We supply drive axes to a large maker of packaging machines, whose contract with us is reopened every year. We need a synchronous servomotor with a holding brake and an absolute encoder for the belt axes.

1. Volume: 30,000 motors a year.
2. Torque: 3 Nm at standstill and 2.6 Nm at 3,000 rpm, both continuous, and 10.5 Nm peak. No fan, surroundings up to 40 °C.
3. Supply: the existing drive has a 600 V DC link and gives 3 A continuous, 10 A peak. Its brake output gives 24 V, 1 A.
4. Mounting: 96 mm square flange, pilot 80 mm by 3, four M6 cap screws on a 100 mm circle, driven from the motor's side.
5. Shaft end: 19 k6 by 40 mm, key 6 x 6 x 32, M6 centre thread. Belt pull is 400 N at mid-length. Bearings last 20,000 hours at 3,000 rpm.
6. With the power off, the shaft holds 3 Nm.
7. Position is known at power-up over 3,000 turns, with a million steps a turn. Cogging stays below 0.05 Nm.
8. Connections: a six-pole M23 power plug, and an RJ45 plug with two extra 24 V contacts. Cable directions differ between machines, so a fitter must be able to turn each outlet by hand over 230°. Cable drag of 20 N at the plug must not turn it.
9. Room: 220 mm behind the flange face and 105 mm above the shaft axis, without plugs. Mass up to 6 kg.
10. IP64 with the plugs mated.
11. The customer's fitters change the encoder or signal electronics without opening the winding space.
12. We are an electric-motor works. The wire guide of our winders needs 1.7 mm of clear passage. Our presses have a plain anvil and cannot support a shaft inside a half-closed motor.

The designer's answer:

## What the belt and the drive ask

The belt's 400 N acts 20 mm ahead of the flange face. With bearing centres 19 and 103 mm behind it, the front bearing carries 400 × 123/84 = 586 N and the rear one 186 N. A 6204 rated at 12.7 kN then lasts (12,700/586)³ = 10,200 million turns, or 56,000 hours at 3,000 rpm. The smaller 6203 behind is loaded less, even with its preload.

The belt bends the shaft hardest in the 19.4 mm relief groove at the rear edge of the front bearing: 14.7 Nm gives 20 MPa. Even tripled by the notch, that is far below the roughly 250 MPa that C45 bears in rotating bending. At peak torque the output key presses on its hub with 1,105 N over 26 × 2.5 mm, or 17 MPa.

The drive allows 3 A continuous, so the winding must give at least 1 Nm/A. The link's 600 V caps the turns from the other side.

## Four choices that set the layout

| Choice | Taken | Alternative | Why it loses |
|---|---|---|---|
| Body | The stator stack is the outer wall | Stack in a 3 mm aluminium sleeve | The flange screws fix the corner recesses. The yoke there is 6.2 mm; a sleeve leaves about 3.4, just short of the 3.5 that half the flux of a 7 mm tooth needs, and heat crosses one more joint |
| Winding | One coil on each of 12 teeth | Coils that span several teeth | Three crossing layers add about 10 mm at each end. The motor would reach 218 of 220 mm, and the wire guide could not lay the coils in place |
| Brake | Behind the rear bearing | 28 mm long, ahead of the front bearing | Front load rises from 586 to 719 N, which cuts bearing life by nearly half |
| Signal electronics | In a turning box on top | Behind the encoder | A 25 mm deep socket there lengthens the body, and its outlet cannot turn sideways |

The body is a cross: four flats 60 mm wide between corner recesses. An M6 head needs 5 mm of radius beside the front shield and gets 5.3, so washers do not fit. From the flange back come front shield, stack, rear shield, rear housing and end cover.

## Torque from a 50 mm rotor

Eight poles run in a 51 mm bore. Each phase has four coils of 86 turns. I estimate 0.48 mWb through a coil when hot, which is 1.27 T in a tooth of 7 × 54 mm. That gives 1.5 × 4 × 344 × 0.48 mWb × √2 = 1.4 Nm/A. So 3 Nm takes 2.2 A. Peak torque takes 7.5 A without saturation, and an estimated 8.7 A with it. At 3,000 rpm the winding induces about 254 V between lines, of the 600/√2 = 424 V that the link can give. Resistance adds about 20 V at 2.6 Nm; the inductive drop, which decides how fast peak torque holds, has to be worked out.

Neighbouring coils leave 1.9 mm for the wire guide. The slot mouth is 2.6 mm.

With 12 slots and 8 poles, cogging repeats every 15°. The magnets therefore lie in two rows, 7.5° apart. One rotor sheet serves both, because its poles sit 3.75° off its rivet holes and the second half of the pack is turned over. At 3,000 rpm each 6.9 g magnet pulls outward with 16 N. Glue and a glass-fibre bandage hold it.

A phase is about 52 m of 0.22 mm² wire: 4.1 Ω cold, 6 Ω hot. Copper loss is 3 × 2.2² × 6 = 87 W. I expect the winding at about 140 °C, so the end insulators are glass-filled PPS. Plain PET, commonly rated for 130 °C, would fall 10 °C short in the slots. Liners and wedges are therefore folded from polyester film faced with aramid paper, of thermal class 155: 0.35 mm thick for the liners, 0.25 mm for the wedges, whose rib is double.

## Keeping a 0.3 mm brake gap

The rear bearing locates the rotor, because the brake and encoder sit next to it. Growth along the 84 mm between bearings then stays out of the brake gap. A screwed cap clamps its outer ring, and the pressed brake hub clamps its inner ring. The front bearing floats under a wave spring of 125 N, and an O-ring in its seat stops the ring creeping. One shim, picked by depth gauge, sets the gap.

The brake gives 4 Nm and is released by 24 V at 0.5 A. Its hub is 0.03 mm tight on 15 mm and needs an estimated 18 to 27 kN to press. That would ruin a bearing if it passed through the balls. So rear bearing and brake go on outside the stator, with the drive end of the shaft on the anvil. The end face has 174 mm², so it sees 155 MPa at most; the smallest section on the way, a 14.6 mm relief groove, sees 161 MPa, about half the yield of C45.

Four M5 tie screws clamp the stack between the shields. At 3.5 kN each and a friction of 0.1, the joint holds 4 × 350 N × 43 mm = 60 Nm against 10.5.

The bought encoder sits in a 1:10 taper in the shaft. Such a taper holds itself: drawn in with 5 kN at a friction of 0.15, it needs 5 × (0.15 − 0.05)/(0.15 + 0.05) = 2.5 kN to come off. The encoder is therefore ordered with an M10 x 1 draw-off thread, 6 mm long, in the rear end of its hollow shaft. A coarse M10 would not let the centre screw's 8.5 mm head pass. A slit spring sheet holds its body against turning and gives along the axis and radially.

## Two outlets that turn

The power receptacle is a bought M23 elbow that turns 270°. The signal box turns 256° between stops. Three nested wave washers draw it onto its foot with 390 N. With a friction of 0.25 at radii of 11 and 8.6 mm that holds about 1.9 Nm. A drag of 20 N at the socket's mouth, 62.5 mm out, makes 1.25 Nm; 30 mm further out on the plug it makes 1.85, which leaves next to nothing in hand, so stiffer washers are needed. Only its seal's friction holds the power elbow, against 0.78 Nm at its mouth and 1.38 Nm 30 mm further out; it needs a detent or clamp, to be agreed with its maker.

## Leads

Phase and brake leads drop through the elbow and a sleeved hole into the rear shield, then pass a window in its bearing wall. Phases plug into a socket on the winding through a second window, the temperature sensor through a third. Earth ends on a lug on bare metal, and spring pins bond the welded stack to both shields. The encoder cable climbs close to the box's swivel axis, where it mostly twists.

## Materials and processes at 30,000 a year

| Pieces | Material | Process | What it asks |
|---|---|---|---|
| Front shield, rear shield, rear housing, end cover | aluminium A380 | die-cast, seats machined, painted | draft, about 0.5 mm stock on seats, cored pockets for even walls |
| Box foot, tray, hood | aluminium A380 | die-cast, machined, painted | one slide, for the hood's window |
| Stator (108), register (8) and rotor (104) sheets | steel M400-50A, 0.5 mm | stamped | flat outlines, rounded slot corners |
| End insulators, terminal bridges | PPS-GF40 | moulded | one parting plane, draft |
| Slot liners, wedges | polyester film faced with aramid paper, class 155 | bought strip, folded and cut to length | constant section |
| Shaft | C45 | turned, milled, ground | relief grooves, centres at both ends |
| Rotor end plates | 6061-T6 | turned from tube, drilled | round contour, two rivet holes |
| Bearing cap | S355 | stamped, zinc plated | flat |
| Torque support | stainless 301 | stamped and bent | bends at 45° to the grain |
| Swivel bush | brass C360 | turned, milled | made from one end, then parted off |
| Socket collar | zinc | die-cast, plated | slides for the latch notches |
| Interface board | FR4 | four layers | two screws |
| Rating label | PET | die-cut | none |

Bearings, brake, encoder, receptacle, magnets, plugs, seals and screws are bought.

## Assembly and service

1. Stack, gauge and weld the stator; insulate, wind and impregnate it.
2. Rivet the rotor pack, press it on the shaft, add magnets, bandage and front bearing.
3. Fit bearing, cap and wired receptacle to the rear shield. Press it onto the shaft, then the brake.
4. Set the stator on the front shield, guide the rotor in between centres, tighten the tie screws and plug in.
5. Build the signal box on the open rear housing and add both.
6. Fit encoder, cover, label and key.

The encoder is reached behind the end cover, and the board comes out from under the box's hood. To draw the encoder off, the fitter takes out the centre and support screws, drops a hardened pin of 4 x 47 mm into the hollow shaft and turns an M10 x 1 screw against it. The pin reaches 2.2 mm into the 6 mm thread, so the screw grips over 3.8 mm and still has way to push. The pin then sees 2.5 kN over 12.6 mm², or 200 MPa. Pin and screw are to come with each spare encoder; neither is in the model yet. Both of the stator's joints stay shut.

## Check against the brief

| Need | Verdict |
|---|---|
| Continuous torque without a fan | To be tested; the winding temperature is an estimate |
| 10.5 Nm peak within 10 A | To be tested; 8.7 A estimated |
| Link voltage, brake supply | 254 V induced of 424, drop under load to be worked out; brake met, 24 V, 0.5 A of 1 A |
| Flange and shaft end | Met, narrowly; M6 heads clear by 0.3 mm, without washers, on nominal sizes; tolerances of casting, paint and threads are still to be added up |
| Bearings, 20,000 h | Met by load rating, 56,000 h; grease life to be worked out for the bearings' running temperature and tested |
| Hold 3 Nm | Met by rating, 4 Nm; its maker has yet to confirm the torque when hot |
| Position | Met: 22 bits a turn, 4,096 turns |
| Cogging below 0.05 Nm | To be tested; about 0.02 estimated |
| Outlets turn 230° | Met singly: 270° and 256°; open for both together |
| 20 N of drag | To be tested; little in hand on the signal box, and only a seal's friction on the power elbow; stiffer washers and an elbow lock come first |
| Room | Met: about 198 of 220 mm behind the flange face at the box's worst angle, 91.2 of 105 mm above the axis |
| 6 kg | Met, 5.4 kg |
| Plugs | Met: six-pole M23, and RJ45 with two 24 V contacts |
| 30,000 a year | Processes chosen for it; winding and assembly times to be worked out |
| IP64 | To be tested, once the shaft's passage is settled |
| Service | Met once the draw-off pin and screw are added: the board comes out from under its hood, and an M10 x 1 thread draws the encoder off its taper against 2.5 kN. The thread's extra price is to be settled with the encoder's maker |
| Winder and press | Winder to be tested: the 1.9 mm passage holds only if all 86 turns lie in neat layers. Press met: nothing is pressed along the shaft inside the stator |

Weak spots that stay open:
- There is no shaft seal; the front bearing's own seal faces the splash. IP64 calls for a lip seal ahead of it, unless the buyer, not yet asked, exempts the shaft's passage.
- The outlets can block each other when the power elbow points rearward or to the side where the box sits. If the buyer's machines need such pairs of directions, which we must ask, the outlets have to move apart.
- The brake hub comes off only with a puller, for which it still needs a grip.

One I leave to a test: the liners and wedges that keep 600 V off the housing lie against a winding at about 140 °C. That is 15 °C below the class of their strip, but the winding temperature is an estimate, and the strip's ageing needs a long test before release.

design.py (build123d, millimetres) builds the pieces and their assembly, and ends with product, the parts list, where each made piece names the folder of its shop programs. Its other words: bodies: what moves as one, the first standing still; joins: how the copies of a body hold; joints: a tree, each at 0 in the pose drawn; holds_by: the pair that keeps a setting, or hand, or load; stops: copies that meet at the end of a range; cables: drawn only; order: each copy with the way it comes from, and how far; show: about six seconds of the product at work; stands: false if it is held, hung or bolted down; mounted: what a wall, door or bench holds; in_place: wound, tied or threaded where it sits; carries: the load of its use; yearly: how many are made in a year; spec: the ratings, loads, sizes and flows of such a product; drives: what moves each axis. Part 1 of 3:

FILE: design.py
"""Permanent-magnet synchronous servomotor, shaft height 48: 3 Nm, 3000 rpm, with holding brake and absolute encoder.

Pieces on the motor's axis are built with Z along it to the rear, Y up and X to the far side.
Names that end in _AT are distances behind the flange face.
"""
from functools import cache
from math import acos, copysign, cos, degrees, hypot, radians, sin, tan

from build123d import *


# Body: a cross of four flats between rounded corner recesses
WIDTH, FLAT, RECESS_R, EDGE_R = 96, 60, 6, 2.5
HEIGHT, SWING_R = WIDTH / 2, round(hypot(WIDTH, FLAT) / 2)
STACK_AT, SHIELD_AT, HOUSING_AT, COVER_AT, END_AT = 28, 86, 116, 150, 180
STACK_L, SHIELD_L, HOUSING_L, COVER_L = SHIELD_AT - STACK_AT, HOUSING_AT - SHIELD_AT, COVER_AT - HOUSING_AT, END_AT - COVER_AT
STOCK, DRAFT, LEAD = 0.5, 1, 0.4  # machining stock, outside draft, lead-in chamfer
SEAM = 0.8  # the bevel on the front edge of each rear casting; its die parts behind it

# Flange IM B5 to IEC 60072
FLANGE_T, FLANGE_CORNER_D, PILOT_D, PILOT_H, BOLT_CIRCLE, BOLT_D, BOLT_MOUTH_D = 8, 120, 80, 3, 100, 7, 8.8
WELL_D, HUB_D, HUB_AT = 73, 53.5, 1.5
LAND_L, LAND_W, LAND_H = 32, 2, 0.4  # the land on the flange's near side that the gate is trimmed to
FRONT_WALL_AT, FRONT_RIBS = 12, 8

# Joints between the sections
REGISTER_D, REGISTER_L, REGISTER_PLAY, ROOM_R = 86, 1.8, 0.08, 41.8  # the shields centre in the stack's toothless end sheets
SPIGOT_D, SPIGOT_L, SPIGOT_PLAY = 84, 4.5, 0.08
SEAL_GROOVE_D, SEAL_GROOVE_W, SEAL_GROOVE_FROM = 81.6, 2, 1  # O-ring 81 x 1.5
DOWEL_XY, DOWEL_D, DOWEL_L, DOWEL_DEPTH, DOWEL_HOLE_D = (-10.5, -44.4), 3, 8, 5, 3.15
EARTH_PIN_L, EARTH_PIN_GRIP, EARTH_PIN_WALL, EARTH_PIN_HOLE_DEPTH = 10, 0.04, 0.6, 5.5  # spring pins ISO 8752, as fitted, clock and earth the stack
TIE_XY, TIE_SEAT, TIE_POCKET = (-42.5, 21), 21.5, (-35, 14)
HOUSING_SCREW_XY, HOUSING_SEAT, HOUSING_POCKET = (-42.5, -24.5), 22, (-36.3, -18.5)
COVER_SIDE_XY, COVER_TOP_XY, COVER_SEAT, COVER_RIM = (-43.5, 24.5), (17.5, 43.5), 6, 8.5
TIE_THREAD_AT, CORE_XY = 18, (-41.7, -23.7)  # cored pockets keep the lobes' walls even
SIDE_CORE_XY, COVER_CORE_XY, TIE_CORE_XY, FLANGE_CORE_XY = (-43.5, -15.5), (-22.8, 41.2), (-38.2, 25.6), (-42.9, -18.5)
POWER_CORES, BOX_CORES = [(-24.6, 40.2), (-15, 43.6)], [(25.2, 39.5), (15.5, 43.5)]
HOUSING_CORES = [(-40.9, 21, 21), (40.9, -21, 21), (-19.3, -42.2, 17.5), (*BOX_CORES[0], 15.5)]  # with their depths
CAP_SIDE_R, CAP_CROWN, CAP_DRAFT, CAP_WALL = 250, 41.3, 3, 3
PITCH = {2.5: 0.45, 3: 0.5, 4: 0.7, 5: 0.8, 6: 1}
CLEAR = {2.5: 2.9, 3: 3.4, 4: 4.5, 5: 5.5}
TIE_TAP, BODY_TAP, COVER_TAP, PAD_TAP, POST_TAP, HOOD_TAP, NOSE_TAP, CAP_TAP = 12, 9.5, 7.3, 4.3, 5.5, 4.6, 4, 7  # thread depths

# Shaft end 19 k6 x 40 to DIN 748, key DIN 6885 A 6 x 6 x 32, centre thread M6 to DIN 332
SHAFT_D, SHAFT_K6, SHAFT_L, CENTRE_TAP, CENTRE_MOUTH_D = 19, 0.01, 40, 16, 9
KEY_W, KEY_L, KEY_AT, KEY_DEPTH = 6, 32, -20, 3.5
COLLAR_D, CORE_SEAT_D, BRAKE_SEAT_D, BRAKE_SEAT_AT, SHAFT_END_AT = 27, 25, 15, 108.5, 144
BEARING_GRIP, CORE_GRIP, PLATE_GRIP, KEY_GRIP, HUB_GRIP = 0.01, 0.05, 0.09, 0.03, 0.03  # on the diameter or width
BRAKE_KEY_W, BRAKE_KEY_L, BRAKE_KEY_AT, BRAKE_KEY_DEPTH = 5, 14, 123, 3
TAPER_D, TAPER_L, TAPER_SLOPE, TAPER_TAP = 9.25, 9, 1 / 20, 21  # encoder taper 1:10

# Bearings (bore, outside, width, inner ring): the front one floats under a wave spring, the rear one is clamped by both rings
FRONT_BEARING, FRONT_BEARING_AT = (20, 47, 14, 28.6), 12
REAR_BEARING, REAR_BEARING_AT = (17, 40, 12, 24.4), 97
FRONT_RING = (49.5, 1.85, 1.75)  # DIN 472: groove diameter, groove width, thickness
WAVE_SPRING = (39.2, 46.4, 0.5, 2)  # bore, outside, thickness, fitted height
CREEP_GROOVE = (49.4, 18, 2)  # diameter, start, width; an O-ring 46.5 x 1.5 keeps the floating ring from creeping
ENTRY_L, ENTRY_RISE = 1.6, 0.6  # the front seat's lead-in for the rotor
CAP_T, CAP_BORE, CAP_SCREW_R, CAP_NIP = 2, 35, 24.2, 0.15  # the rear outer ring stands proud of its hub by the nip
COLLAR_AT = FRONT_BEARING_AT + FRONT_BEARING[2]
FRONT_RING_AT = FRONT_BEARING_AT - WAVE_SPRING[3] - FRONT_RING[2]
SHOULDER_AT = REAR_BEARING_AT + REAR_BEARING[2]

# Stator: twelve teeth, a coil of 86 turns on each; the stack is the second section of the body
SHEET, ACTIVE_L, SLOTS, COAT_T = 0.5, 54, 12, 0.2
BORE_D, TOOTH_W, SLOT_MOUTH, SHOE_R, SLOT_TOP, SLOT_FLOOR, SLOT_R = 51, 7, 2.6, 26.6, 28, 39, 0.8
LINER_T, LINER_CUFF, LINER_GAP, NEEDLE_GAP = 0.35, 3, 2.6, 2
WEDGE_W, WEDGE_T = 6.2, 0.5  # with cuffs and wedges, every way from winding to iron is over 3 long
SADDLE_T, GUARD_H, COIL_FROM, COIL_TO = 3.5, 9, 29.3, 37.3
HALF_PITCH = 180 / SLOTS
ACTIVE_AT = (STACK_AT + SHIELD_AT - ACTIVE_L) / 2
COIL_W = TOOTH_W + 2 * LINER_T

# Rotor: eight poles; crowned magnets in two rows, half a cogging period apart, cog by under 1 % of the rated torque
POLES, ROTOR_D, ROTOR_AT, ROTOR_L, BANDAGE_T = 8, 50, 31, 52, 0.3
MAGNET_T, MAGNET_W, MAGNET_CROWN_R, MAGNETS_IN_ROW, SKEW = 3, 14, 18, 2, 7.5
RIB_R, POCKET_PLAY = 23.4, 0.1  # ribs between the poles locate the magnets
PLATE_T, PLATE_RIM, PLATE_RIM_D = 2, 3.5, 43
MAGNET_R, MAGNET_L, PACK_L = ROTOR_D / 2 - BANDAGE_T, ROTOR_L / MAGNETS_IN_ROW, ROTOR_L + 2 * PLATE_T

# Rear shield's bearing wall, brake and earth point
REAR_HUB_AT, REAR_WALL_AT, SHOULDER_D = REAR_BEARING_AT + CAP_NIP, 108.3, 34
BRAKE_AT, BRAKE_D, BRAKE_BODY_L, BRAKE_L, BRAKE_GAP, ARMATURE_T, BRAKE_SPRING_T = 112, 60, 20, 28, 0.3, 4, 0.5
BRAKE_FLANGE_D, BRAKE_FLANGE_T, BRAKE_SCREW_R, BRAKE_SOCKET_Z = 78, 3, 33.5, 15.5
SHIM_T = 0.5  # between inner ring and hub; picked from 0.3 to 0.7 by depth gauge, before the key goes in, to set the brake's gap
WINDOW_L, WINDOW_W, WINDOW_R, SENSOR_ANGLE, LEAD_ANGLE, WINDING_ANGLE = 14, 7.4, 34, 75, 108, 165  # each passes its plugs
BRAKE_ANGLE, EARTH_ANGLE, EARTH_R, EARTH_AT, EARTH_BOSS_D = 195, 20, 33.3, 106, 10

# Two bridges on the rear end insulator carry the sockets of winding and sensor, each before its window
BRIDGE_ARC, DECK_AT, DECK_T, DECK_SLOT = 24, 101, 1.5, (2.6, 7)
# Plugs as (thickness, pitch, length, depth in the socket, socket's height)
SMALL_PLUG, LARGE_PLUG = (3, 1.25, 6.5, 3.4, 4.2), (4.2, 3, 20, 4.5, 6.5)

# Encoder on its torque support
ENCODER_WALL_AT, SUPPORT_AT, SUPPORT_T, ENCODER_ROOM_D, ENCODER_HOLE_D = 143.5, 148, 0.5, 78, 58
ENCODER_D, ENCODER_L, ENCODER_SCREW_R, SUPPORT_SCREW_R, CENTRE_SCREW_AT = 56, 24, 24, 33.5, 165
ENCODER_AT, HARNESS_Y, ENCODER_SOCKET_Z, ENCODER_SOCKET_ANGLE, PT_SOCKET_ANGLE = SUPPORT_AT + SUPPORT_T, 31, 17, 70, 47
FRAME_X, FRAME_Y, SUPPORT_BORE_D = 22, 18, 17  # the support's plate, from the axis to its edges
BAR_W, SLIT_W, SLIT_SHORT = 1, 1, 3  # a slit frees a bar along each edge, and ends short of the corners
LEG_W, LEG_H, LEG_STUB, LEG_SLOPE, LEG_BEND_R = 12, 0.8, 0.4, 25, 2  # joggled legs hold the plate off the encoder

# Power connector M23 x 1, on its pad; heights are above the pad
PAD_Y, POWER_AT, POWER_X, POWER_HOLE_D = 48.5, 101.5, -8.5, 13.5
POWER_FOOT, POWER_SCREWS, POWER_FOOT_T, POWER_FOOT_H, POWER_AXIS_H = 28, 22.6, 4.5, 12.5, 30
ELBOW_D, NECK_D, ELBOW_FRONT, MOUTH, PIN_R, PIN_TAIL, SWIVEL = 26, 22, 23, 39, 6, 13, (-190, 80)
FOOT_SEAL_R, FOOT_SEAL_W, FOOT_SEAL_DEPTH, CORD = 9.25, 2.1, 1.15, 1.5  # O-ring 17 x 1.5

# Signal box, about the middle of its foot; X to the rear, heights above the pad
BOX_AT, BOX_X, BOX_FOOT, BOX_SCREWS, BOX_FOOT_T, BOX_FOOT_H = 135, 12, 26, 20, 3, 6.5
FOOT_NOTCH = (1.8, 1, 1)  # the index notch on the foot's near edge: width, reach, depth
BOX_FRONT, BOX_CHEEK, BOX_BACK, BOX_TAIL, NOSE_W, BOX_W = -13.7, -0.5, 50.3, 55.5, 22.6, 26.6
BOX_BOTTOM, BOX_SEAM, BOX_STEP, BOX_TOP, HOOD_WALL, TRAY_FLOOR = 5.5, 9.7, 17, 42.7, 1.6, 8.5
BOX_SWIVEL = (-98, 158)
SOCKET_H, SOCKET_END, SOCKET_SIZE = 30.2, 62.5, 19.6
FIELD_X, FIELD_L, FIELD_W, FIELD_DEPTH = 25, 38, 13, 0.7  # the sunk name field in the roof
FIELD_WALL = 1.2
BUSH_D, BUSH_FLANGE_D, BUSH_FROM, BUSH_FLANGE_TO, BUSH_PLAY = 15.4, 18.8, 0.3, 1.5, 0.1  # the box's swivel
SWIVEL_SPRING, SWIVEL_SPRINGS = (15.6, 18.8, 0.6, 0.75, 3), 3  # three nested washers of three waves draw the tray onto the foot
SPRING_SEAT = BUSH_FLANGE_TO + (SWIVEL_SPRINGS - 1) * SWIVEL_SPRING[2] + SWIVEL_SPRING[3]
BUSH_LUG_FROM, BUSH_LUG_R, BUSH_LUG_W, BUSH_LUG_H, TRACK_R, TRACK_DEPTH = 6.6, 8.8, 4, 2.2, 9.2, 2.7  # the stop lug and its track in the pad
BASE_SEAL_D = 22.6  # O-ring 19 x 1.5
SIGNAL_HOLE_D, WAY_L, WAY_W, BUSH_WAY_LESS, TRAY_SCREW_Y = 12.5, 12.6, 5.8, 0.3, 5.3  # cable way in housing, tray and bush
SLEEVING_T, SLEEVING_DEPTH = 0.5, 8.5  # sleeving lines the cable ways
HOOD_SCREW_XY, HOOD_SEAT, HOOD_DRAFT, LIP_H, NOSE_SCREW_H = (51.5, 8), 7.5, 1.8, 7, 13.2
BOARD_H, BOARD_T, BOARD_X, BOARD_W = 17.6, 1.6, (0.8, 45.6), 20.6
POSTS, POST_HOLE_D, ENCODER_PLUG_X, JACK_HEADER_X = [(7, -6.7), (33, 6.7)], 2.7, 18, 41
JACK_SIZE, JACK_MOUTH = (25, 15.6, 13.4), SOCKET_END - 1  # RJ45 to IEC 60603-7, 1 behind the collar's mouth
JACK_PIN_D, JACK_PIN_L, JACK_PITCH = 0.5, 3, 2
JACK_HEADER_H = SOCKET_H - JACK_SIZE[2] / 2 - BOARD_H - BOARD_T

ON_BASE = (Align.CENTER, Align.CENTER, Align.MIN)


def polar(r, angle):
    return r * cos(radians(angle)), r * sin(radians(angle))


def pinwheel(x, y):
    return [(x, y), (-y, x), (-x, -y), (y, -x)]


def square(x, y, pitch):
    return [(x + u, y + v) for u, v in pinwheel(pitch / 2, pitch / 2)]


def at_level(points, z):
    return [(x, y, z) for x, y in points]


BOLTS = pinwheel(*polar(BOLT_CIRCLE / 2, 45))
TIES = pinwheel(*TIE_XY)
HOUSING_SCREWS = pinwheel(*HOUSING_SCREW_XY)
COVER_SCREWS = pinwheel(*COVER_SIDE_XY)[::2] + pinwheel(*COVER_TOP_XY)[::2]
BRAKE_SCREWS = pinwheel(*polar(BRAKE_SCREW_R, 45))
CAP_SCREWS = [polar(CAP_SCREW_R, angle) for angle in (0, 120, 240)]
EARTH_XY = polar(EARTH_R, EARTH_ANGLE)
SUPPORT_SCREWS = pinwheel(SUPPORT_SCREW_R, 0)[::2]
ENCODER_SCREWS = pinwheel(0, ENCODER_SCREW_R)[::2]
TRAY_SCREWS = pinwheel(0, TRAY_SCREW_Y)[::2]
HOOD_SCREWS = [(HOOD_SCREW_XY[0], side * HOOD_SCREW_XY[1]) for side in (1, -1)]


# ---------------------------------------------------------------- shared features

def half_section(points):
    """A closed outline of (radius, z), to be revolved about Z."""
    with BuildSketch(Plane.XZ) as section:
        with BuildLine():
            Polyline(points, close=True)
        make_face()
    return section.sketch


def outside(contour):
    """All that lies outside a turned contour and beyond its first point."""
    (r, first), last = contour[0], contour[-1][1]
    beyond = first + (2 if first > last else -2)
    return half_section([(0, first), *contour, (WIDTH, last), (WIDTH, beyond), (0, beyond)])


def inside(contour):
    """All that lies inside a bored contour."""
    return half_section([(0, contour[0][1]), *contour, (0, contour[-1][1])])


def band(d0, d1, z, width):
    return half_section([(d0 / 2, z), (d1 / 2, z), (d1 / 2, z + width), (d0 / 2, z + width)])


def drill_depth(size, thread):
    return round(thread + 1.6 * PITCH[size], 1)


@cache
def tapped_hole(size, thread):
    """A blind thread down from z = 0, with its core hole."""
    with BuildPart() as hole:
        core = (size - PITCH[size]) / 2
        revolve(inside([(size / 2, 0), (size / 2, -thread), (core, -thread), (core, -drill_depth(size, thread))]), Axis.Z)
    return hole.part


@cache
def core_pin(d, depth, draft=3.3):
    """A cored hole from z = 0 to z = depth."""
    with BuildPart() as pin:
        revolve(inside([(d / 2, 0), (d / 2 - abs(depth) * tan(radians(draft)), depth)]), Axis.Z)
    return pin.part


def teardrop(big, small):
    """Two circles, each given as (centre, diameter), with their tangents."""
    a, b, r0, r1 = Vector(big[0]), Vector(small[0]), big[1] / 2, small[1] / 2
    left, right = ((b - a).normalized().rotate(Axis.Z, side * degrees(acos((r0 - r1) / (b - a).length))) for side in (1, -1))
    with BuildSketch() as outline:
        with BuildLine():
            flank = Line(a + left * r0, b + left * r1)
            TangentArc(flank @ 1, b + right * r1, tangent=flank % 1)
            flank = Line(b + right * r1, a + right * r0)
            TangentArc(flank @ 1, a + left * r0, tangent=flank % 1)
        make_face()
    return outline.sketch


def cross(z=0, less=0):
    with BuildSketch(Plane.XY.offset(z)) as outline:
        Rectangle(WIDTH - 2 * less, FLAT - 2 * less)
        Rectangle(FLAT - 2 * less, WIDTH - 2 * less)
        fillet(outline.vertices().sort_by_distance((0, 0, 0))[4:], EDGE_R)
        fillet(outline.vertices().sort_by_distance((0, 0, 0))[:4], RECESS_R)
    return outline.sketch


def section_blank(end, draft):
    """A rear casting's cross, bevelled ahead of its parting."""
    with BuildPart() as blank:
        extrude(cross(SEAM), end - SEAM, taper=draft)
        extrude(cross(SEAM), -SEAM - STOCK, taper=45)
    return blank.part


def screw_pockets(corner, z):
    """Four pockets that open outward from their inner corner."""
    x, y = corner
    with BuildSketch(Plane.XY.offset(z)) as pockets:
        with Locations(pinwheel(x - 12, y + (12 if y > 0 else -12))):
            RectangleRounded(24, 24, 4)
    return pockets.sketch


def pad_stock(x, width, z):
    with BuildSketch(Plane.XY.offset(z)) as pad:
        with Locations((x, PAD_Y - 1.1)):
            Rectangle(width + 1, 4)
    return pad.sketch


def pad_plane(x, z):
    return Plane((x, PAD_Y, z), x_dir=(0, 0, 1), z_dir=(0, 1, 0))


def power_way(z, less=0):
    with BuildSketch(Plane.XY.offset(z)) as way:
        Circle(POWER_HOLE_D / 2 - less)
    return way.sketch


def signal_way(z, less=0):
    with BuildSketch(Plane.XY.offset(z)) as way:
        SlotOverall(WAY_L - 2 * less, WAY_W - 2 * less)
    return way.sketch


def housing_way(z, less=0):
    return power_way(z, less + (POWER_HOLE_D - SIGNAL_HOLE_D) / 2)


def window_way(z, less=0):
    with BuildSketch(Plane.XY.offset(z)) as way:
        with Locations((WINDOW_R, 0)):
            SlotOverall(WINDOW_L - 2 * less, WINDOW_W - 2 * less, rotation=90)
    return way.sketch


@cache
def window_cores():
    """The three windows in the rear shield's bearing wall."""
    with BuildPart(mode=Mode.PRIVATE) as core:
        extrude(window_way(BRAKE_AT + STOCK - SHIELD_AT, 0.1), REAR_WALL_AT - BRAKE_AT - 2, taper=-4.5)
    return [Rot(0, 0, angle) * core.part for angle in (SENSOR_ANGLE, LEAD_ANGLE, WINDING_ANGLE)]


def cable_core(pad, way):
    """The hole that a slide leaves under a pad."""
    with BuildPart() as core:
        extrude(pad * way(2, -0.15), -15, taper=3)
    return core.part


POWER_PAD, BOX_PAD = pad_plane(POWER_X, POWER_AT - SHIELD_AT), pad_plane(BOX_X, BOX_AT - HOUSING_AT)


@cache
def swivel_core():
    """The signal box's cable hole, and round it the track of the stop lug, which a block ends both ways."""
    first, last = (180 + end for end in BOX_SWIVEL)
    half = (first - last + 360) / 2
    apex = Vector(polar(BUSH_LUG_W / 2 / sin(radians(half)), first - half))
    with BuildSketch(mode=Mode.PRIVATE) as track:
        Circle(TRACK_R)
        Polygon(apex, *(apex + polar(3 * TRACK_R, angle) for angle in (last, first)), align=None, mode=Mode.SUBTRACT)
    with BuildPart() as core:
        add(cable_core(BOX_PAD, housing_way))
        extrude(BOX_PAD * track.sketch, -TRACK_DEPTH, taper=3)
        extrude(BOX_PAD * track.sketch, 2, taper=-3)
    return core.part


def register_contour(face, way):
    r, end = (REGISTER_D - REGISTER_PLAY) / 2, face + way * REGISTER_L
    return [(r - LEAD, end), (r, end - way * LEAD), (r, face)]


def spigot_contour(face):
    r, end = (SPIGOT_D - SPIGOT_PLAY) / 2, face + SPIGOT_L
    return [(r - LEAD, end), (r, end - LEAD), (r, face)]


def spigot_stock(start, face):
    return inside([(SPIGOT_D / 2 + 0.75, start), (SPIGOT_D / 2 + 0.3, face + SPIGOT_L + STOCK)])


def recess_contour(d, face, floor):
    return [(d / 2 + LEAD, face + SPIGOT_L), (d / 2, face + SPIGOT_L - LEAD), (d / 2, floor)]


# Turned contours as (radius, z), each from the end at which the tool enters
PILOT_CONTOUR = [(PILOT_D / 2 - LEAD, -PILOT_H), (PILOT_D / 2, LEAD - PILOT_H), (PILOT_D / 2, 0)]
FRONT_SEAT_R, REAR_SEAT_R = FRONT_BEARING[1] / 2 + 0.01, REAR_BEARING[1] / 2 - 0.01
FRONT_SEAT_CONTOUR = [(HUB_D / 2 + 1, HUB_AT), (FRONT_SEAT_R + LEAD, HUB_AT), (FRONT_SEAT_R, HUB_AT + LEAD), (FRONT_SEAT_R, COLLAR_AT + 1)]
FRONT_ENTRY_CONTOUR = [(FRONT_SEAT_R + ENTRY_RISE, COLLAR_AT), (FRONT_SEAT_R - ENTRY_RISE, COLLAR_AT - 2 * ENTRY_L)]
REAR_SEAT_CONTOUR = [(r, at - SHIELD_AT) for r, at in [
    (CAP_SCREW_R + 5, REAR_HUB_AT), (REAR_SEAT_R + LEAD, REAR_HUB_AT), (REAR_SEAT_R, REAR_HUB_AT + LEAD),
    (REAR_SEAT_R, SHOULDER_AT), (SHOULDER_D / 2, SHOULDER_AT), (SHOULDER_D / 2, BRAKE_AT + 1.5)]]
SEAL_BORE_CONTOUR = [(SPIGOT_D / 2 + LEAD, 0), (SPIGOT_D / 2, 0.9), (SPIGOT_D / 2, SPIGOT_L + 0.2)]
BRAKE_RECESS_CONTOUR = recess_contour(BRAKE_FLANGE_D, SHIELD_L, BRAKE_AT - SHIELD_AT)
ENCODER_RECESS_CONTOUR = recess_contour(ENCODER_ROOM_D, HOUSING_L, SUPPORT_AT - HOUSING_AT)


# ---------------------------------------------------------------- the four castings of the body

@cache
def front_shield_casting():
    face, tip = STACK_AT + STOCK, STACK_AT + REGISTER_L + STOCK
    with BuildPart() as casting:
        with BuildSketch(Plane.XY.offset(FLANGE_T - 1), mode=Mode.PRIVATE) as flange:
            Rectangle(WIDTH, WIDTH)
            Circle(FLANGE_CORNER_D / 2, mode=Mode.INTERSECT)
            fillet(flange.vertices(), 3)
        extrude(flange.sketch, -(FLANGE_T - 1 + STOCK), taper=2)
        chamfer(casting.faces().sort_by(Axis.Z)[0].edges(), STOCK + LEAD)
        extrude(flange.sketch, 1, taper=25)
        with BuildSketch(Plane.XY.offset(FLANGE_T - 1)):
            with Locations((-WIDTH / 2 - LAND_H, -LAND_L)):
                Rectangle(2, LAND_L, align=Align.MIN)
        extrude(amount=-LAND_W, taper=2)
        extrude(cross(FLANGE_T - 1, less=0.15), face - FLANGE_T + 1, taper=DRAFT)
        revolve(inside([(PILOT_D / 2 + 0.3, -PILOT_H - STOCK), (PILOT_D / 2 + 0.6, 0)]), Axis.Z)
        revolve(inside([(REGISTER_D / 2 + STOCK, face), (REGISTER_D / 2 + 0.3, tip)]), Axis.Z)
        # From the rear the ribbed room for the end turns; from the front the well round the hub and the cored bore
        well, hub, bore, gutter = WELL_D / 2, HUB_D / 2, FRONT_BEARING[1] / 2, FLANGE_T - 3.5
        revolve(inside([(hub - 0.1, COLLAR_AT), (hub + 0.6, FRONT_WALL_AT + 1.2), (hub + 1.8, FRONT_WALL_AT), (well - 1.5, FRONT_WALL_AT),
                        (well + 2.6, gutter), (ROOM_R - 0.9, gutter), (ROOM_R, tip)]), Axis.Z, mode=Mode.SUBTRACT)
        with BuildSketch(Plane.XY.offset(gutter - 0.5)):
            with PolarLocations((hub + ROOM_R) / 2, FRONT_RIBS):
                Rectangle(ROOM_R - hub + 2, 3.4)
        extrude(amount=13, taper=2.8)
        revolve(inside([
            (well, -PILOT_H - STOCK), (well - 0.5, FLANGE_T - 2.2), (well - 2.2, FLANGE_T), (hub + 1.6, FLANGE_T), (hub + 0.4, FLANGE_T - 1.2),
            (hub, HUB_AT - STOCK), (bore - 0.25, HUB_AT - STOCK), (bore - 0.85, FRONT_WALL_AT + 1.5), (bore - 0.25, COLLAR_AT)]), Axis.Z, mode=Mode.SUBTRACT)
        for circles, floor in (([(CORE_XY, 7), (FLANGE_CORE_XY, 5.4)], FLANGE_T - 1), ([(TIE_XY, 6.6), (TIE_CORE_XY, 4.4)], TIE_THREAD_AT)):
            with BuildSketch(Plane.XY.offset(face)):
                with PolarLocations(0, 4):
                    add(teardrop(*circles))
            extrude(amount=floor - face, taper=2.6, mode=Mode.SUBTRACT)
        with Locations(at_level(TIES, TIE_THREAD_AT)):
            add(core_pin(4, -12, 2.7), mode=Mode.SUBTRACT)
        with Locations(at_level(pinwheel(*TIE_CORE_XY), TIE_THREAD_AT)):
            add(core_pin(3.3, -9.5, 3), mode=Mode.SUBTRACT)
    return casting.part


def make_front_shield():
    with BuildPart() as shield:
        add(front_shield_casting())
        revolve(outside(PILOT_CONTOUR), Axis.Z, mode=Mode.SUBTRACT)
        revolve(inside([(HUB_D / 2 + 1, 0), *FRONT_SEAT_CONTOUR]), Axis.Z, mode=Mode.SUBTRACT)
        revolve(inside(FRONT_ENTRY_CONTOUR), Axis.Z, mode=Mode.SUBTRACT)
        revolve(band(0, FRONT_RING[0], FRONT_RING_AT, FRONT_RING[1]), Axis.Z, mode=Mode.SUBTRACT)
        revolve(band(0, *CREEP_GROOVE), Axis.Z, mode=Mode.SUBTRACT)
        revolve(outside(register_contour(STACK_AT, 1)), Axis.Z, mode=Mode.SUBTRACT)
        with Locations(at_level(BOLTS, 0)):
            with Locations(Rot(180, 0, 0)):
                CounterSinkHole(BOLT_D / 2, BOLT_MOUTH_D / 2, FLANGE_T + 1, 60)
        with Locations(at_level(TIES, TIE_THREAD_AT)):
            add(tapped_hole(5, TIE_TAP), mode=Mode.SUBTRACT)
        with Locations((*DOWEL_XY, STACK_AT)):
            Hole(DOWEL_D / 2, EARTH_PIN_HOLE_DEPTH)
    return shield.part


@cache
def dowel_seat():
    with BuildPart() as seat:
        r, reamed = DOWEL_D / 2 - 0.01, -DOWEL_DEPTH - 0.5
        revolve(inside([(r, 0), (r, reamed), (r - 0.09, reamed), (r - 0.09, reamed - 1)]), Axis.Z)
    return seat.part


@cache
def rear_shield_casting():
    tip, face, end = -REGISTER_L - STOCK, SHIELD_L + STOCK, SHIELD_L + SPIGOT_L + STOCK
    hub, wall, shoulder, floor = (at - SHIELD_AT for at in (REAR_HUB_AT - STOCK, REAR_WALL_AT, SHOULDER_AT - STOCK, BRAKE_AT + STOCK))
    with BuildPart() as casting:
        add(section_blank(face, DRAFT))
        extrude(pad_stock(POWER_X, POWER_FOOT, SEAM), face - SEAM, taper=DRAFT)
        extrude(screw_pockets(TIE_POCKET, TIE_SEAT), SHIELD_L, taper=-3.3, mode=Mode.SUBTRACT)
        revolve(spigot_stock(TIE_SEAT, SHIELD_L), Axis.Z)
        revolve(inside([(REGISTER_D / 2 + STOCK, -STOCK), (REGISTER_D / 2 + 0.3, tip)]), Axis.Z)
        # The room for end turns and leads, the bearing hub and the brake's recess
        revolve(inside([
            (ROOM_R, tip), (ROOM_R - 0.8, wall - 0.6), (ROOM_R - 1.4, wall), (REAR_SEAT_R + 6, wall), (REAR_SEAT_R + 4.7, wall - 1.2),
            (REAR_SEAT_R + 4, hub), (REAR_SEAT_R - 0.25, hub), (REAR_SEAT_R - 0.95, shoulder), (SHOULDER_D / 2 - 0.7, shoulder),
            (SHOULDER_D / 2 - 0.3, floor), (BRAKE_FLANGE_D / 2 - 0.75, floor), (BRAKE_FLANGE_D / 2 - 0.25, end)]), Axis.Z, mode=Mode.SUBTRACT)
        with Locations(at_level(BRAKE_SCREWS, wall)):
            add(core_pin(8, -2, 10))
        with Locations(at_level(CAP_SCREWS, wall)):
            add(core_pin(7.4, hub - wall, 3))
        with Locations((*EARTH_XY, wall)):
            add(core_pin(EARTH_BOSS_D, EARTH_AT - STOCK - REAR_WALL_AT, 6))
        add(window_cores(), mode=Mode.SUBTRACT)
        with Locations(at_level(pinwheel(*CORE_XY)[:3], -STOCK)):
            add(core_pin(7, 17.5, 2.5), mode=Mode.SUBTRACT)
        with Locations((*POWER_CORES[0], -STOCK)):
            add(core_pin(5.4, 17.5, 2.5), mode=Mode.SUBTRACT)
        for z, way in ((-STOCK, 1), (face, -1)):
            with Locations(at_level(pinwheel(*SIDE_CORE_XY)[:3], z)):
                add(core_pin(4.4, way * 12, 2.8), mode=Mode.SUBTRACT)
            with Locations((*POWER_CORES[1], z)):
                add(core_pin(4, way * 7.5, 3.6), mode=Mode.SUBTRACT)
        add(cable_core(POWER_PAD, power_way), mode=Mode.SUBTRACT)
        with Locations(at_level(TIES, -STOCK)):
            add(core_pin(5, 11), mode=Mode.SUBTRACT)
        with Locations(at_level(TIES, TIE_SEAT)):
            add(core_pin(5, -9), mode=Mode.SUBTRACT)
        with Locations(at_level(HOUSING_SCREWS, face)):
            add(core_pin(3.1, -8, 3.5), mode=Mode.SUBTRACT)
    return casting.part


def make_rear_shield():
    with BuildPart() as shield:
        add(rear_shield_casting())
        revolve(outside(register_contour(0, -1)), Axis.Z, mode=Mode.SUBTRACT)
        revolve(inside([(CAP_SCREW_R + 5, 0), *REAR_SEAT_CONTOUR]), Axis.Z, mode=Mode.SUBTRACT)
        revolve(outside(spigot_contour(SHIELD_L)), Axis.Z, mode=Mode.SUBTRACT)
        revolve(band(SEAL_GROOVE_D, WIDTH, SHIELD_L + SEAL_GROOVE_FROM, SEAL_GROOVE_W), Axis.Z, mode=Mode.SUBTRACT)
        revolve(inside(BRAKE_RECESS_CONTOUR), Axis.Z, mode=Mode.SUBTRACT)
        with Locations(at_level(TIES, TIE_SEAT)):
            Hole(CLEAR[5] / 2)
        with Locations(at_level(HOUSING_SCREWS, SHIELD_L)):
            add(tapped_hole(4, BODY_TAP), mode=Mode.SUBTRACT)
        for points, d in ((BRAKE_SCREWS, 3), ([EARTH_XY], 4)):
            with Locations(at_level(points, BRAKE_AT - SHIELD_AT)):
                Hole(d / 2)
        with Locations((*DOWEL_XY, SHIELD_L)):
            add(dowel_seat(), mode=Mode.SUBTRACT)
        with Locations(Location((*DOWEL_XY, 0), (180, 0, 0))):
            Hole(DOWEL_D / 2, EARTH_PIN_HOLE_DEPTH)
        with Locations(at_level(CAP_SCREWS, REAR_HUB_AT - SHIELD_AT)):
            add(tapped_hole(3, CAP_TAP), rotation=(180, 0, 0), mode=Mode.SUBTRACT)
        with Locations((*EARTH_XY, EARTH_AT - SHIELD_AT)):  # the bare seat of the earth lug
            Cylinder(EARTH_BOSS_D / 2, 2 * STOCK, align=(Align.CENTER, Align.CENTER, Align.MAX), mode=Mode.SUBTRACT)
        with Locations(POWER_PAD):
            Box(WIDTH, WIDTH, 2, align=ON_BASE, mode=Mode.SUBTRACT)
            with Locations(square(0, 0, POWER_SCREWS)):
                add(tapped_hole(3, PAD_TAP), mode=Mode.SUBTRACT)
    return shield.part


@cache
def rear_housing_casting():
    face, end = HOUSING_L + STOCK, HOUSING_L + SPIGOT_L + STOCK
    wall, floor, room = ENCODER_WALL_AT - HOUSING_AT, SUPPORT_AT + STOCK - HOUSING_AT, SPIGOT_D / 2 - 0.35
    with BuildPart() as casting:
        add(section_blank(face, DRAFT))
        extrude(pad_stock(BOX_X, BOX_FOOT, SEAM), face - SEAM, taper=DRAFT)
        extrude(screw_pockets(HOUSING_POCKET, HOUSING_SEAT), HOUSING_L, taper=-3, mode=Mode.SUBTRACT)
        revolve(spigot_stock(HOUSING_SEAT, HOUSING_L), Axis.Z)
        revolve(inside([
            (room, -STOCK), (room - 0.9, wall - 0.7), (room - 1.6, wall), (ENCODER_HOLE_D / 2 + 0.4, wall), (ENCODER_HOLE_D / 2, floor),
            (ENCODER_ROOM_D / 2 - 0.75, floor), (ENCODER_ROOM_D / 2 - 0.25, end)]), Axis.Z, mode=Mode.SUBTRACT)
        with BuildSketch(Plane.XY.offset(floor)):  # the encoder cable's way
            with Locations((BOX_X, HARNESS_Y - 3)):
                SlotOverall(14, 8, rotation=90)
        extrude(amount=wall - floor, taper=-4.2, mode=Mode.SUBTRACT)
        for x, y, depth in HOUSING_CORES:
            with Locations((x, y, -STOCK)):
                add(core_pin(5.2, depth, 2.3), mode=Mode.SUBTRACT)
        with Locations(at_level(pinwheel(*SIDE_CORE_XY), -STOCK)):
            add(core_pin(4.4, 14, 2.6), mode=Mode.SUBTRACT)
        with Locations((*BOX_CORES[1], -STOCK)):
            add(core_pin(4.4, 9, 3.3), mode=Mode.SUBTRACT)
        with Locations(at_level(pinwheel(*BOX_CORES[0])[::2] + pinwheel(*BOX_CORES[1])[1::2], face)):
            add(core_pin(4.4, -14, 2.6), mode=Mode.SUBTRACT)
        add(swivel_core(), mode=Mode.SUBTRACT)
        with Locations(at_level(COVER_SCREWS, face)):
            add(core_pin(3.1, -8, 3.5), mode=Mode.SUBTRACT)
        with Locations(at_level(HOUSING_SCREWS, -STOCK)):
            add(core_pin(4.1, 11), mode=Mode.SUBTRACT)
        with Locations(at_level(HOUSING_SCREWS, HOUSING_SEAT)):
            add(core_pin(4.1, -9), mode=Mode.SUBTRACT)
    return casting.part


def make_rear_housing():
    with BuildPart() as housing:
        add(rear_housing_casting())
        revolve(band(0, 2 * WIDTH, 0, -1), Axis.Z, mode=Mode.SUBTRACT)
        revolve(inside(SEAL_BORE_CONTOUR), Axis.Z, mode=Mode.SUBTRACT)
        revolve(outside(spigot_contour(HOUSING_L)), Axis.Z, mode=Mode.SUBTRACT)
        revolve(band(SEAL_GROOVE_D, WIDTH, HOUSING_L + SEAL_GROOVE_FROM, SEAL_GROOVE_W), Axis.Z, mode=Mode.SUBTRACT)
        revolve(inside(ENCODER_RECESS_CONTOUR), Axis.Z, mode=Mode.SUBTRACT)
        with Locations(at_level(HOUSING_SCREWS, HOUSING_SEAT)):
            Hole(CLEAR[4] / 2)
        with Locations(at_level(COVER_SCREWS, HOUSING_L)):
            add(tapped_hole(4, COVER_TAP), mode=Mode.SUBTRACT)
        with Locations(at_level(SUPPORT_SCREWS, SUPPORT_AT - HOUSING_AT)):
            Hole(3 / 2)
        with Locations(DOWEL_XY):
            Hole(DOWEL_HOLE_D / 2, DOWEL_HOLE_DEPTH)
        with Locations(BOX_PAD):
            Box(WIDTH, WIDTH, 2, align=ON_BASE, mode=Mode.SUBTRACT)
            with Locations(square(0, 0, BOX_SCREWS)):
                add(tapped_hole(2.5, PAD_TAP), mode=Mode.SUBTRACT)
    return housing.part


@cache
def end_cover_casting():
    with BuildPart() as casting:
        extrude(cross(SEAM), COVER_L - SEAM, taper=CAP_DRAFT)
        for side in (0, 180):  # the cap's crowned sides
            with Locations(Rot(0, 0, side) * Pos(CAP_CROWN - CAP_SIDE_R, 0, -1) * Rot(0, 0, 180)):
                Cone(CAP_SIDE_R, CAP_SIDE_R - 2 * COVER_L * tan(radians(CAP_DRAFT)), 2 * COVER_L, align=ON_BASE, mode=Mode.INTERSECT)
        fillet([e for e in casting.edges() if abs(e.center().X) > FLAT / 2 + RECESS_R + 1 and SEAM + 1 < e.center().Z < COVER_L - 1], 1.2)
        fillet(casting.faces().sort_by(Axis.Z)[-1].edges(), 0.8)
        with BuildPart():  # the rim, notched for the two side screws
            add(section_blank(COVER_RIM, CAP_DRAFT))
            with BuildSketch(Plane.XY.offset(COVER_SEAT)):
                with Locations(pinwheel(COVER_SIDE_XY[0], COVER_SIDE_XY[1] + 4.5)[::2]):
                    Rectangle(20, 20)
            extrude(amount=COVER_RIM, taper=-7, mode=Mode.SUBTRACT)
        with BuildSketch(Plane.XY.offset(COVER_SEAT)):  # channels for the other two
            with Locations(pinwheel(COVER_TOP_XY[0], COVER_TOP_XY[1] + 5)[::2]):
                SlotCenterToCenter(10, 7.8, rotation=90)
        extrude(amount=COVER_L, taper=-2, mode=Mode.SUBTRACT)
        with BuildSketch(Plane.XY.offset(-STOCK)) as room:
            Circle(SPIGOT_D / 2 - 0.35)
            Rectangle(2 * (CAP_CROWN - CAP_WALL), WIDTH, mode=Mode.INTERSECT)
            fillet(room.vertices(), 12)
        extrude(amount=COVER_L + STOCK - CAP_WALL, taper=CAP_DRAFT, mode=Mode.SUBTRACT)
        fillet(casting.faces().filter_by(Plane.XY).sort_by(Axis.Z)[-2].edges(), 1.5)
        with Locations(at_level(pinwheel(*COVER_CORE_XY)[::2], COVER_L)):
            add(core_pin(6.8, COVER_SEAT - COVER_L, 2), mode=Mode.SUBTRACT)
    return casting.part


def make_end_cover():
    with BuildPart() as cover:
        add(end_cover_casting())
        revolve(band(0, 2 * WIDTH, 0, -1), Axis.Z, mode=Mode.SUBTRACT)
        revolve(inside(SEAL_BORE_CONTOUR), Axis.Z, mode=Mode.SUBTRACT)
        with Locations(at_level(COVER_SCREWS, COVER_SEAT)):
            Hole(CLEAR[4] / 2)
    return cover.part


LABEL_SIZE, LABEL_R = (50, 30, 0.2), 2


def make_rating_label():
    with BuildPart() as label:
        with BuildSketch():
            RectangleRounded(*LABEL_SIZE[:2], LABEL_R)
        extrude(amount=LABEL_SIZE[2])
    return label.part


# ---------------------------------------------------------------- stator

def slot_half_width(u, less=0):
    """Half the width of a slot at u from the axis, between parallel-sided teeth."""
    return u * tan(radians(HALF_PITCH)) - (TOOTH_W / 2 + less) / cos(radians(HALF_PITCH))


def slot_outline(less=0):
    top, floor = SLOT_TOP + less, SLOT_FLOOR - less
    with BuildSketch() as slot:
        Polygon((top, -slot_half_width(top, less)), (floor, -slot_half_width(floor, less)),
                (floor, slot_half_width(floor, less)), (top, slot_half_width(top, less)), align=None)
        fillet(slot.vertices(), SLOT_R - less)
    return slot.sketch


DOWEL_HOLE_DEPTH, TIE_HOLE_D = DOWEL_L - DOWEL_DEPTH + 1, CLEAR[5] + 0.3


def stack_blank(bore):
    with BuildSketch() as blank:
        add(cross(less=COAT_T))
        Circle(bore / 2, mode=Mode.SUBTRACT)
        with Locations(TIES):
            Circle(TIE_HOLE_D / 2, mode=Mode.SUBTRACT)
        with Locations(DOWEL_XY):
            Circle(DOWEL_D / 2, mode=Mode.SUBTRACT)
    return blank.sketch


def make_register_lamination():
    with BuildPart() as lamination:
        extrude(stack_blank(REGISTER_D), SHEET)
    return lamination.part


def make_stack_coat():
    with BuildPart() as coat:
        with BuildSketch():
            add(cross())
            add(cross(less=COAT_T), mode=Mode.SUBTRACT)
        extrude(amount=STACK_L)
    return coat.part


def slot_punch():
    with BuildSketch() as slot:
        add(slot_outline())
        with Locations((SHOE_R, 0)):
            RectangleRounded(5, SLOT_MOUTH, 0.4)
    return slot.sketch


def make_stator_lamination():
    with BuildPart() as lamination:
        with BuildSketch():
            add(stack_blank(BORE_D))
            with PolarLocations(0, SLOTS):
                add(slot_punch(), mode=Mode.SUBTRACT)
        extrude(amount=SHEET)
    return lamination.part


def make_slot_liner():
    with BuildPart() as liner:
        with BuildSketch():
            add(slot_outline())
            add(slot_outline(LINER_T), mode=Mode.SUBTRACT)
            with Locations((SLOT_TOP, 0)):
                Rectangle(2, LINER_GAP, mode=Mode.SUBTRACT)
        extrude(amount=ACTIVE_L + 2 * LINER_CUFF)
    return liner.part


def make_slot_wedge():
    """It shuts the liner's gap, and its rib parts the two phases in the slot. Folded from one strip, it is double in the rib."""
    with BuildPart() as wedge:
        with BuildSketch():
            with Locations((SLOT_TOP + LINER_T, 0)):
                Rectangle(WEDGE_T / 2, WEDGE_W, align=(Align.MIN, Align.CENTER))
                Rectangle(SLOT_FLOOR - SLOT_TOP - 2 * LINER_T, WEDGE_T, align=(Align.MIN, Align.CENTER))
        extrude(amount=ACTIVE_L + 2 * LINER_CUFF)
    return wedge.part


INSULATOR_R, GUARD_LESS = 40.8, 1.5  # the guards are lower than the rim

def make_end_insulator():
    """A rim with twelve saddles that carry the end turns, each with a guard toward the bore."""
    with BuildPart() as insulator:
        revolve(half_section([(INSULATOR_R - 1.25, 0), (INSULATOR_R, 0), (INSULATOR_R - 0.15, GUARD_H), (INSULATOR_R - 1.1, GUARD_H)]), Axis.Z)
        with BuildPart(mode=Mode.PRIVATE) as saddle:
            with BuildSketch(Plane.YZ.offset(COIL_FROM - 0.6)):
                RectangleRounded(COIL_W, 2 * SADDLE_T, SADDLE_T - 0.3)
                split(bisect_by=Plane.XZ, keep=Keep.BOTTOM)
            extrude(amount=INSULATOR_R - COIL_FROM)
            with BuildSketch():
                with Locations((COIL_FROM - 0.6, 0)):
                    Rectangle(1.2, COIL_W)
            extrude(amount=GUARD_H - GUARD_LESS, taper=1)
            with BuildSketch():  # room for the liners' cuffs
                with Locations((COIL_FROM + 3, TOOTH_W / 2 + 1), (COIL_FROM + 3, -TOOTH_W / 2 - 1)):
                    Rectangle(20, 2)
            extrude(amount=GUARD_H, taper=-1, mode=Mode.SUBTRACT)
        with PolarLocations(0, SLOTS, HALF_PITCH):
            add(saddle.part)
    return insulator.part


def make_terminal_bridge():
    """It spans the jumpers over one tooth: a fork on the guard, a rebate on the rim, and on its deck, at z = 0, a socket."""
    rim = ACTIVE_AT + ACTIVE_L + GUARD_H - DECK_AT
    guard, inner, outer = rim - GUARD_LESS, COIL_FROM - 1.4, INSULATOR_R
    with BuildPart() as bridge:
        revolve(Rot(0, 0, -BRIDGE_ARC / 2) * half_section([
            (inner, 0), (inner + 0.2, guard - 1.2), (inner + 1.3, guard - 1.2), (inner + 1.5, -DECK_T), (outer - 2.3, -DECK_T),
            (outer - 2.1, rim - 1), (outer - 1.15, rim - 1), (outer - 1.1, rim), (outer - 0.15, rim), (outer, 0)]), Axis.Z, BRIDGE_ARC)
        draft(bridge.faces().filter_by(GeomType.PLANE).filter_by(lambda face: abs(face.normal_at().Z) < 0.01), Plane.XY.reverse(), DRAFT)
        with Locations((inner, 0, guard)):
            Box(5, TOOTH_W, 2, align=(Align.CENTER, Align.CENTER, Align.MAX), mode=Mode.SUBTRACT)
        with BuildSketch():
            with Locations((WINDOW_R, 0)):
                RectangleRounded(*DECK_SLOT, 0.5)
        extrude(amount=-DECK_T, mode=Mode.SUBTRACT)
    return bridge.part


def coil_build(a):
    """How thick a coil lies at a from the axis: the winding needle passes between two."""
    return a * tan(radians(HALF_PITCH)) - NEEDLE_GAP / 2 - COIL_W / 2


def make_coil():
    with BuildPart() as coil:
        length = ACTIVE_L + 2 * SADDLE_T
        for a in (COIL_FROM, COIL_TO):
            with BuildSketch(Plane.YZ.offset(a)):
                RectangleRounded(COIL_W + 2 * coil_build(a), length + 2 * coil_build(a), 0.5 + coil_build(a))
        loft(ruled=True)
        with BuildSketch(Plane.YZ):
            RectangleRounded(COIL_W, length, 0.5)
        extrude(amount=HEIGHT, mode=Mode.SUBTRACT)
    return coil.part


SENSOR_SIZE, SPLICE_SIZE = (3, 14, 2.6), (2.6, 6, 1.8)


def make_sleeve(size):
    """The sleeved temperature sensor or star crimp, flat on an end turn."""
    with BuildPart() as sleeve:
        Box(*size, align=ON_BASE)
        fillet(sleeve.edges().filter_by(Axis.Y).group_by(Axis.Z)[-1], 0.8)
    return sleeve.part


LUG_T, LUG_L, EARTH_WASHER_T = 0.8, 13, 0.5


def make_earth_lug():
    with BuildPart() as lug:
        with BuildSketch():
            Circle(4)
            Rectangle(3.6, LUG_L, align=(Align.CENTER, Align.MIN))
            Circle(4.3 / 2, mode=Mode.SUBTRACT)
        extrude(amount=LUG_T)
        with BuildSketch(Plane.XZ.offset(-LUG_L)):
            with Locations((0, 1.7)):
                Circle(1.6)
                Circle(0.85, mode=Mode.SUBTRACT)
        extrude(amount=5)
    return lug.part


# ---------------------------------------------------------------- rotor

def seat(d, start, end, lead=LEAD):
    """One diameter of the shaft, with a lead-in at its start."""
    return [(d / 2 - lead, start), (d / 2, start + (lead if end > start else -lead)), (d / 2, end)]


COLLAR_END_AT, CORE_SEAT_END_AT = ROTOR_AT - PLATE_T, ROTOR_AT + ROTOR_L + PLATE_T + 1
SHAFT_FRONT_CONTOUR = [
    *seat(SHAFT_D + SHAFT_K6, -SHAFT_L, 0, 0.8),
    *seat(FRONT_BEARING[0] + BEARING_GRIP, 0, COLLAR_AT, 0.3),
    *seat(COLLAR_D, COLLAR_AT, COLLAR_END_AT, 0.3)]
SHAFT_REAR_CONTOUR = [
    *seat(BRAKE_SEAT_D + HUB_GRIP, SHAFT_END_AT, BRAKE_SEAT_AT),
    *seat(REAR_BEARING[0] + BEARING_GRIP, BRAKE_SEAT_AT, REAR_BEARING_AT, 0.3),
    *seat(CORE_SEAT_D - 2, REAR_BEARING_AT, CORE_SEAT_END_AT),
    *seat(CORE_SEAT_D + CORE_GRIP, CORE_SEAT_END_AT, COLLAR_END_AT)]
TAPER_CONTOUR = [(TAPER_D / 2 + LEAD, SHAFT_END_AT), (TAPER_D / 2 - 0.7 * TAPER_SLOPE, SHAFT_END_AT - 0.7),
                 (TAPER_D / 2 - (TAPER_L + 1) * TAPER_SLOPE, SHAFT_END_AT - TAPER_L - 1)]
TAPER_DRILL = (8, TAPER_L + 2)
RELIEF_W = 2
# Grinding reliefs as (diameter, start, width)
FRONT_GROOVES = [(SHAFT_D - 0.6, -RELIEF_W, RELIEF_W), (FRONT_BEARING[0] - 0.6, COLLAR_AT - RELIEF_W, RELIEF_W)]
REAR_GROOVES = [(CORE_SEAT_D - 0.4, COLLAR_END_AT, 0.5), (REAR_BEARING[0] - 0.6, REAR_BEARING_AT, RELIEF_W), (BRAKE_SEAT_D - 0.4, BRAKE_SEAT_AT, 0.5)]
# Keyways as (width, length, middle, floor)
KEYWAYS = [(KEY_W - KEY_GRIP, KEY_L, KEY_AT, SHAFT_D / 2 - KEY_DEPTH),
           (BRAKE_KEY_W - KEY_GRIP, BRAKE_KEY_L, BRAKE_KEY_AT, BRAKE_SEAT_D / 2 - BRAKE_KEY_DEPTH)]


def make_shaft():
    with BuildPart() as shaft:
        revolve(inside([*SHAFT_FRONT_CONTOUR, *SHAFT_REAR_CONTOUR[::-1]]), Axis.Z)
        for d, start, width in FRONT_GROOVES + REAR_GROOVES:
            revolve(band(d, WIDTH, start, width), Axis.Z, mode=Mode.SUBTRACT)
        with Locations(Location((0, 0, -SHAFT_L), (180, 0, 0))):
            add(tapped_hole(6, CENTRE_TAP), mode=Mode.SUBTRACT)
            CounterSinkHole(2.5, CENTRE_MOUTH_D / 2, 5, 60)
        with Locations((0, 0, SHAFT_END_AT)):
            add(tapped_hole(5, TAPER_TAP), mode=Mode.SUBTRACT)
            Hole(TAPER_DRILL[0] / 2, TAPER_DRILL[1])
        revolve(inside(TAPER_CONTOUR), Axis.Z, mode=Mode.SUBTRACT)
        for width, length, middle, floor in KEYWAYS:
            with BuildSketch(key_plane(middle, floor)):
                SlotOverall(length, width)
            extrude(amount=width, mode=Mode.SUBTRACT)
    return shaft.part


def key_plane(middle, floor):
    return Plane((0, floor, middle), x_dir=(0, 0, 1), z_dir=(0, 1, 0))


def make_key(width, length):
    with BuildPart() as key:
        with BuildSketch():
            SlotOverall(length, width)
        extrude(amount=width)
        chamfer(key.edges().filter_by(Plane.XY), 0.3)
    return key.part


CORE_HOLE_R, CORE_HOLE_D = 17.5, 4  # under the poles, where little flux passes; two take the rivets
CORE_RIVETS = pinwheel(CORE_HOLE_R, 0)[::2]


def make_rotor_lamination():
    """Its poles lie half the skew off its holes, so that the sheets of the second row, turned over, make the whole of it."""
    with BuildPart() as lamination:
        with BuildSketch() as sheet:
            Circle(RIB_R)
            with PolarLocations(MAGNET_R, POLES, SKEW / 2):
                RectangleRounded(2 * MAGNET_T, MAGNET_W + POCKET_PLAY, 0.25, mode=Mode.SUBTRACT)
            fillet(sheet.vertices().filter_by(lambda v: hypot(v.X, v.Y) > RIB_R - 0.01), 0.25)
            Circle(CORE_SEAT_D / 2, mode=Mode.SUBTRACT)
            with PolarLocations(CORE_HOLE_R, POLES):
                Circle(CORE_HOLE_D / 2, mode=Mode.SUBTRACT)
        extrude(amount=SHEET)
    return lamination.part


PLATE_BORE_R = (CORE_SEAT_D + CORE_GRIP - PLATE_GRIP) / 2
PLATE_CONTOUR = [(PLATE_RIM_D / 2 + LEAD, PLATE_RIM), (PLATE_RIM_D / 2, PLATE_RIM - LEAD), (PLATE_RIM_D / 2, PLATE_T),
                 (PLATE_BORE_R + 0.3, PLATE_T), (PLATE_BORE_R, PLATE_T - 0.3), (PLATE_BORE_R, 0)]


def make_rotor_end_plate():
    with BuildPart() as plate:
        revolve(half_section([*PLATE_CONTOUR, (MAGNET_R, 0), (MAGNET_R, PLATE_RIM)]), Axis.Z)
        with Locations(CORE_RIVETS):
            Hole(CORE_HOLE_D / 2)
    return plate.part


def magnet_section():
    with BuildSketch() as loaf:
        with Locations((MAGNET_R - MAGNET_CROWN_R, 0)):
            Circle(MAGNET_CROWN_R)
        with Locations((MAGNET_R, 0)):
            RectangleRounded(2 * MAGNET_T, MAGNET_W, 0.3, mode=Mode.INTERSECT)
    return loaf.sketch


def make_magnet():
    with BuildPart() as magnet:
        extrude(magnet_section(), MAGNET_L)
    return magnet.part


ROWS = [(ROTOR_AT, SKEW / 2), (ROTOR_AT + MAGNET_L, -SKEW / 2)]  # where each row of magnets starts, and its angle
MAGNET_PLACES = [(at, angle + k * 360 / POLES) for at, angle in ROWS for k in range(POLES)]


def make_bandage():
    """Tape over magnets and end plates; its resin fills the gaps between the poles."""
    with BuildPart() as bandage:
        with Locations((0, 0, ROTOR_AT - PLATE_RIM)):
            Cylinder(ROTOR_D / 2, ROTOR_L + 2 * PLATE_RIM, align=ON_BASE)
        for at in (ROTOR_AT - PLATE_RIM, ROTOR_AT + ROTOR_L):
            revolve(band(0, 2 * MAGNET_R, at, PLATE_RIM), Axis.Z, mode=Mode.SUBTRACT)
        for at, angle in ROWS:
            with BuildSketch(Plane.XY.offset(at)):
                Circle(RIB_R)
                with PolarLocations(0, POLES, angle):
                    add(magnet_section())
            extrude(amount=MAGNET_L, mode=Mode.SUBTRACT)
    return bandage.part


def make_rivet(d, grip):
    """A solid rivet as set, with a round head at each end."""
    r, head = 0.875 * d, 0.6 * d
    with BuildPart() as rivet:
        with BuildSketch(Plane.XZ):
            with BuildLine():
                TangentArc((0, head), (r, 0), tangent=(1, 0))
                Polyline((r, 0), (d / 2, 0), (d / 2, -grip), (r, -grip))
                TangentArc((0, -grip - head), (r, -grip), tangent=(1, 0))
                Line((0, -grip - head), (0, head))
            make_face()
        revolve(axis=Axis.Z)
    return rivet.part


def make_bearing_cap():
    with BuildPart() as cap:
        with BuildSketch() as outline:
            Circle(CAP_SCREW_R)
            with Locations(CAP_SCREWS):
                Circle(4.8)
            fillet(outline.vertices().filter_by(lambda v: abs(hypot(v.X, v.Y) - CAP_SCREW_R) < 0.01), 3)
            Circle(CAP_BORE / 2, mode=Mode.SUBTRACT)
            with Locations(CAP_SCREWS):
                Circle(CLEAR[3] / 2, mode=Mode.SUBTRACT)
        extrude(amount=CAP_T)
    return cap.part


def make_ring(bore, d, length):
    with BuildPart() as ring:
        revolve(band(bore, d, 0, length), Axis.Z)
    return ring.part


# ---------------------------------------------------------------- standard parts

def make_bearing_ring(bearing, outer):
    bore, d, width, land = bearing
    with BuildPart() as ring:
        revolve(band(*((land + 0.2, d) if outer else (bore, land)), 0, width), Axis.Z)
        chamfer(ring.edges().filter_by(GeomType.CIRCLE).group_by(SortBy.RADIUS)[-1 if outer else 0], 0.6)
        with Locations((0, 0, width / 2)):  # the row of balls in its raceway
            Torus(land / 2 + 2.4, 3.6, mode=Mode.ADD if outer else Mode.SUBTRACT)
        if outer:  # the seals lie below the ring's faces
            for z in (0, width - 0.5):
                revolve(band(land + 3, d - 7, z, 0.5), Axis.Z, mode=Mode.SUBTRACT)
    return ring.part


def make_retaining_ring(sizes, breadth):
    """DIN 472, in a bore."""
    groove, _, thickness = sizes
    eye = breadth * 0.6
    with BuildPart() as ring:
        revolve(band(groove - 2 * breadth, groove, 0, thickness), Axis.Z)
        Box(3 * eye, WIDTH, WIDTH, align=(Align.CENTER, Align.MIN, Align.CENTER), mode=Mode.SUBTRACT)
        with BuildSketch():
            with Locations([(side * 1.6 * eye, ((groove / 2 - breadth) ** 2 - (1.6 * eye) ** 2) ** 0.5) for side in (1, -1)]) as eyes:
                Circle(eye)
        extrude(amount=thickness)
        with Locations(eyes.locations):
            Hole(eye / 2)
    return ring.part


def make_wave_spring(bore, d, thickness, height, waves=4):
    rises = (0, 0, 0.25, 0.75, 1, 1, 0.75, 0.25, 0)
    with BuildPart(mode=Mode.PRIVATE) as wave:
        for k, rise in enumerate(rises):
            with BuildSketch(Plane.XZ.rotated((0, 0, k * 360 / waves / (len(rises) - 1)))):
                with Locations(((bore + d) / 4, thickness / 2 + rise * (height - thickness))):
                    Rectangle((d - bore) / 2, thickness)
        loft(ruled=True)
    with BuildPart() as spring:
        with PolarLocations(0, waves):
            add(wave.part)
    return spring.part


def make_sleeving(way, less, start, end):
    with BuildPart() as sleeving:
        extrude(way(start, less), end - start)
        extrude(way(start, less + SLEEVING_T), end - start, mode=Mode.SUBTRACT)
    return sleeving.part


def make_o_ring(bore, cord=CORD):
    with BuildPart() as ring:
        Torus((bore + cord) / 2, cord / 2)
    return ring.part


CAP_HEADS = {2.5: (4.5, 2.5, 2), 3: (5.5, 3, 2.5), 4: (7, 4, 3), 5: (8.5, 5, 4)}  # ISO 4762: diameter, height, key
BUTTON_HEADS = {2.5: (4.7, 1.4, 1.5), 3: (5.7, 1.65, 2)}  # ISO 7380
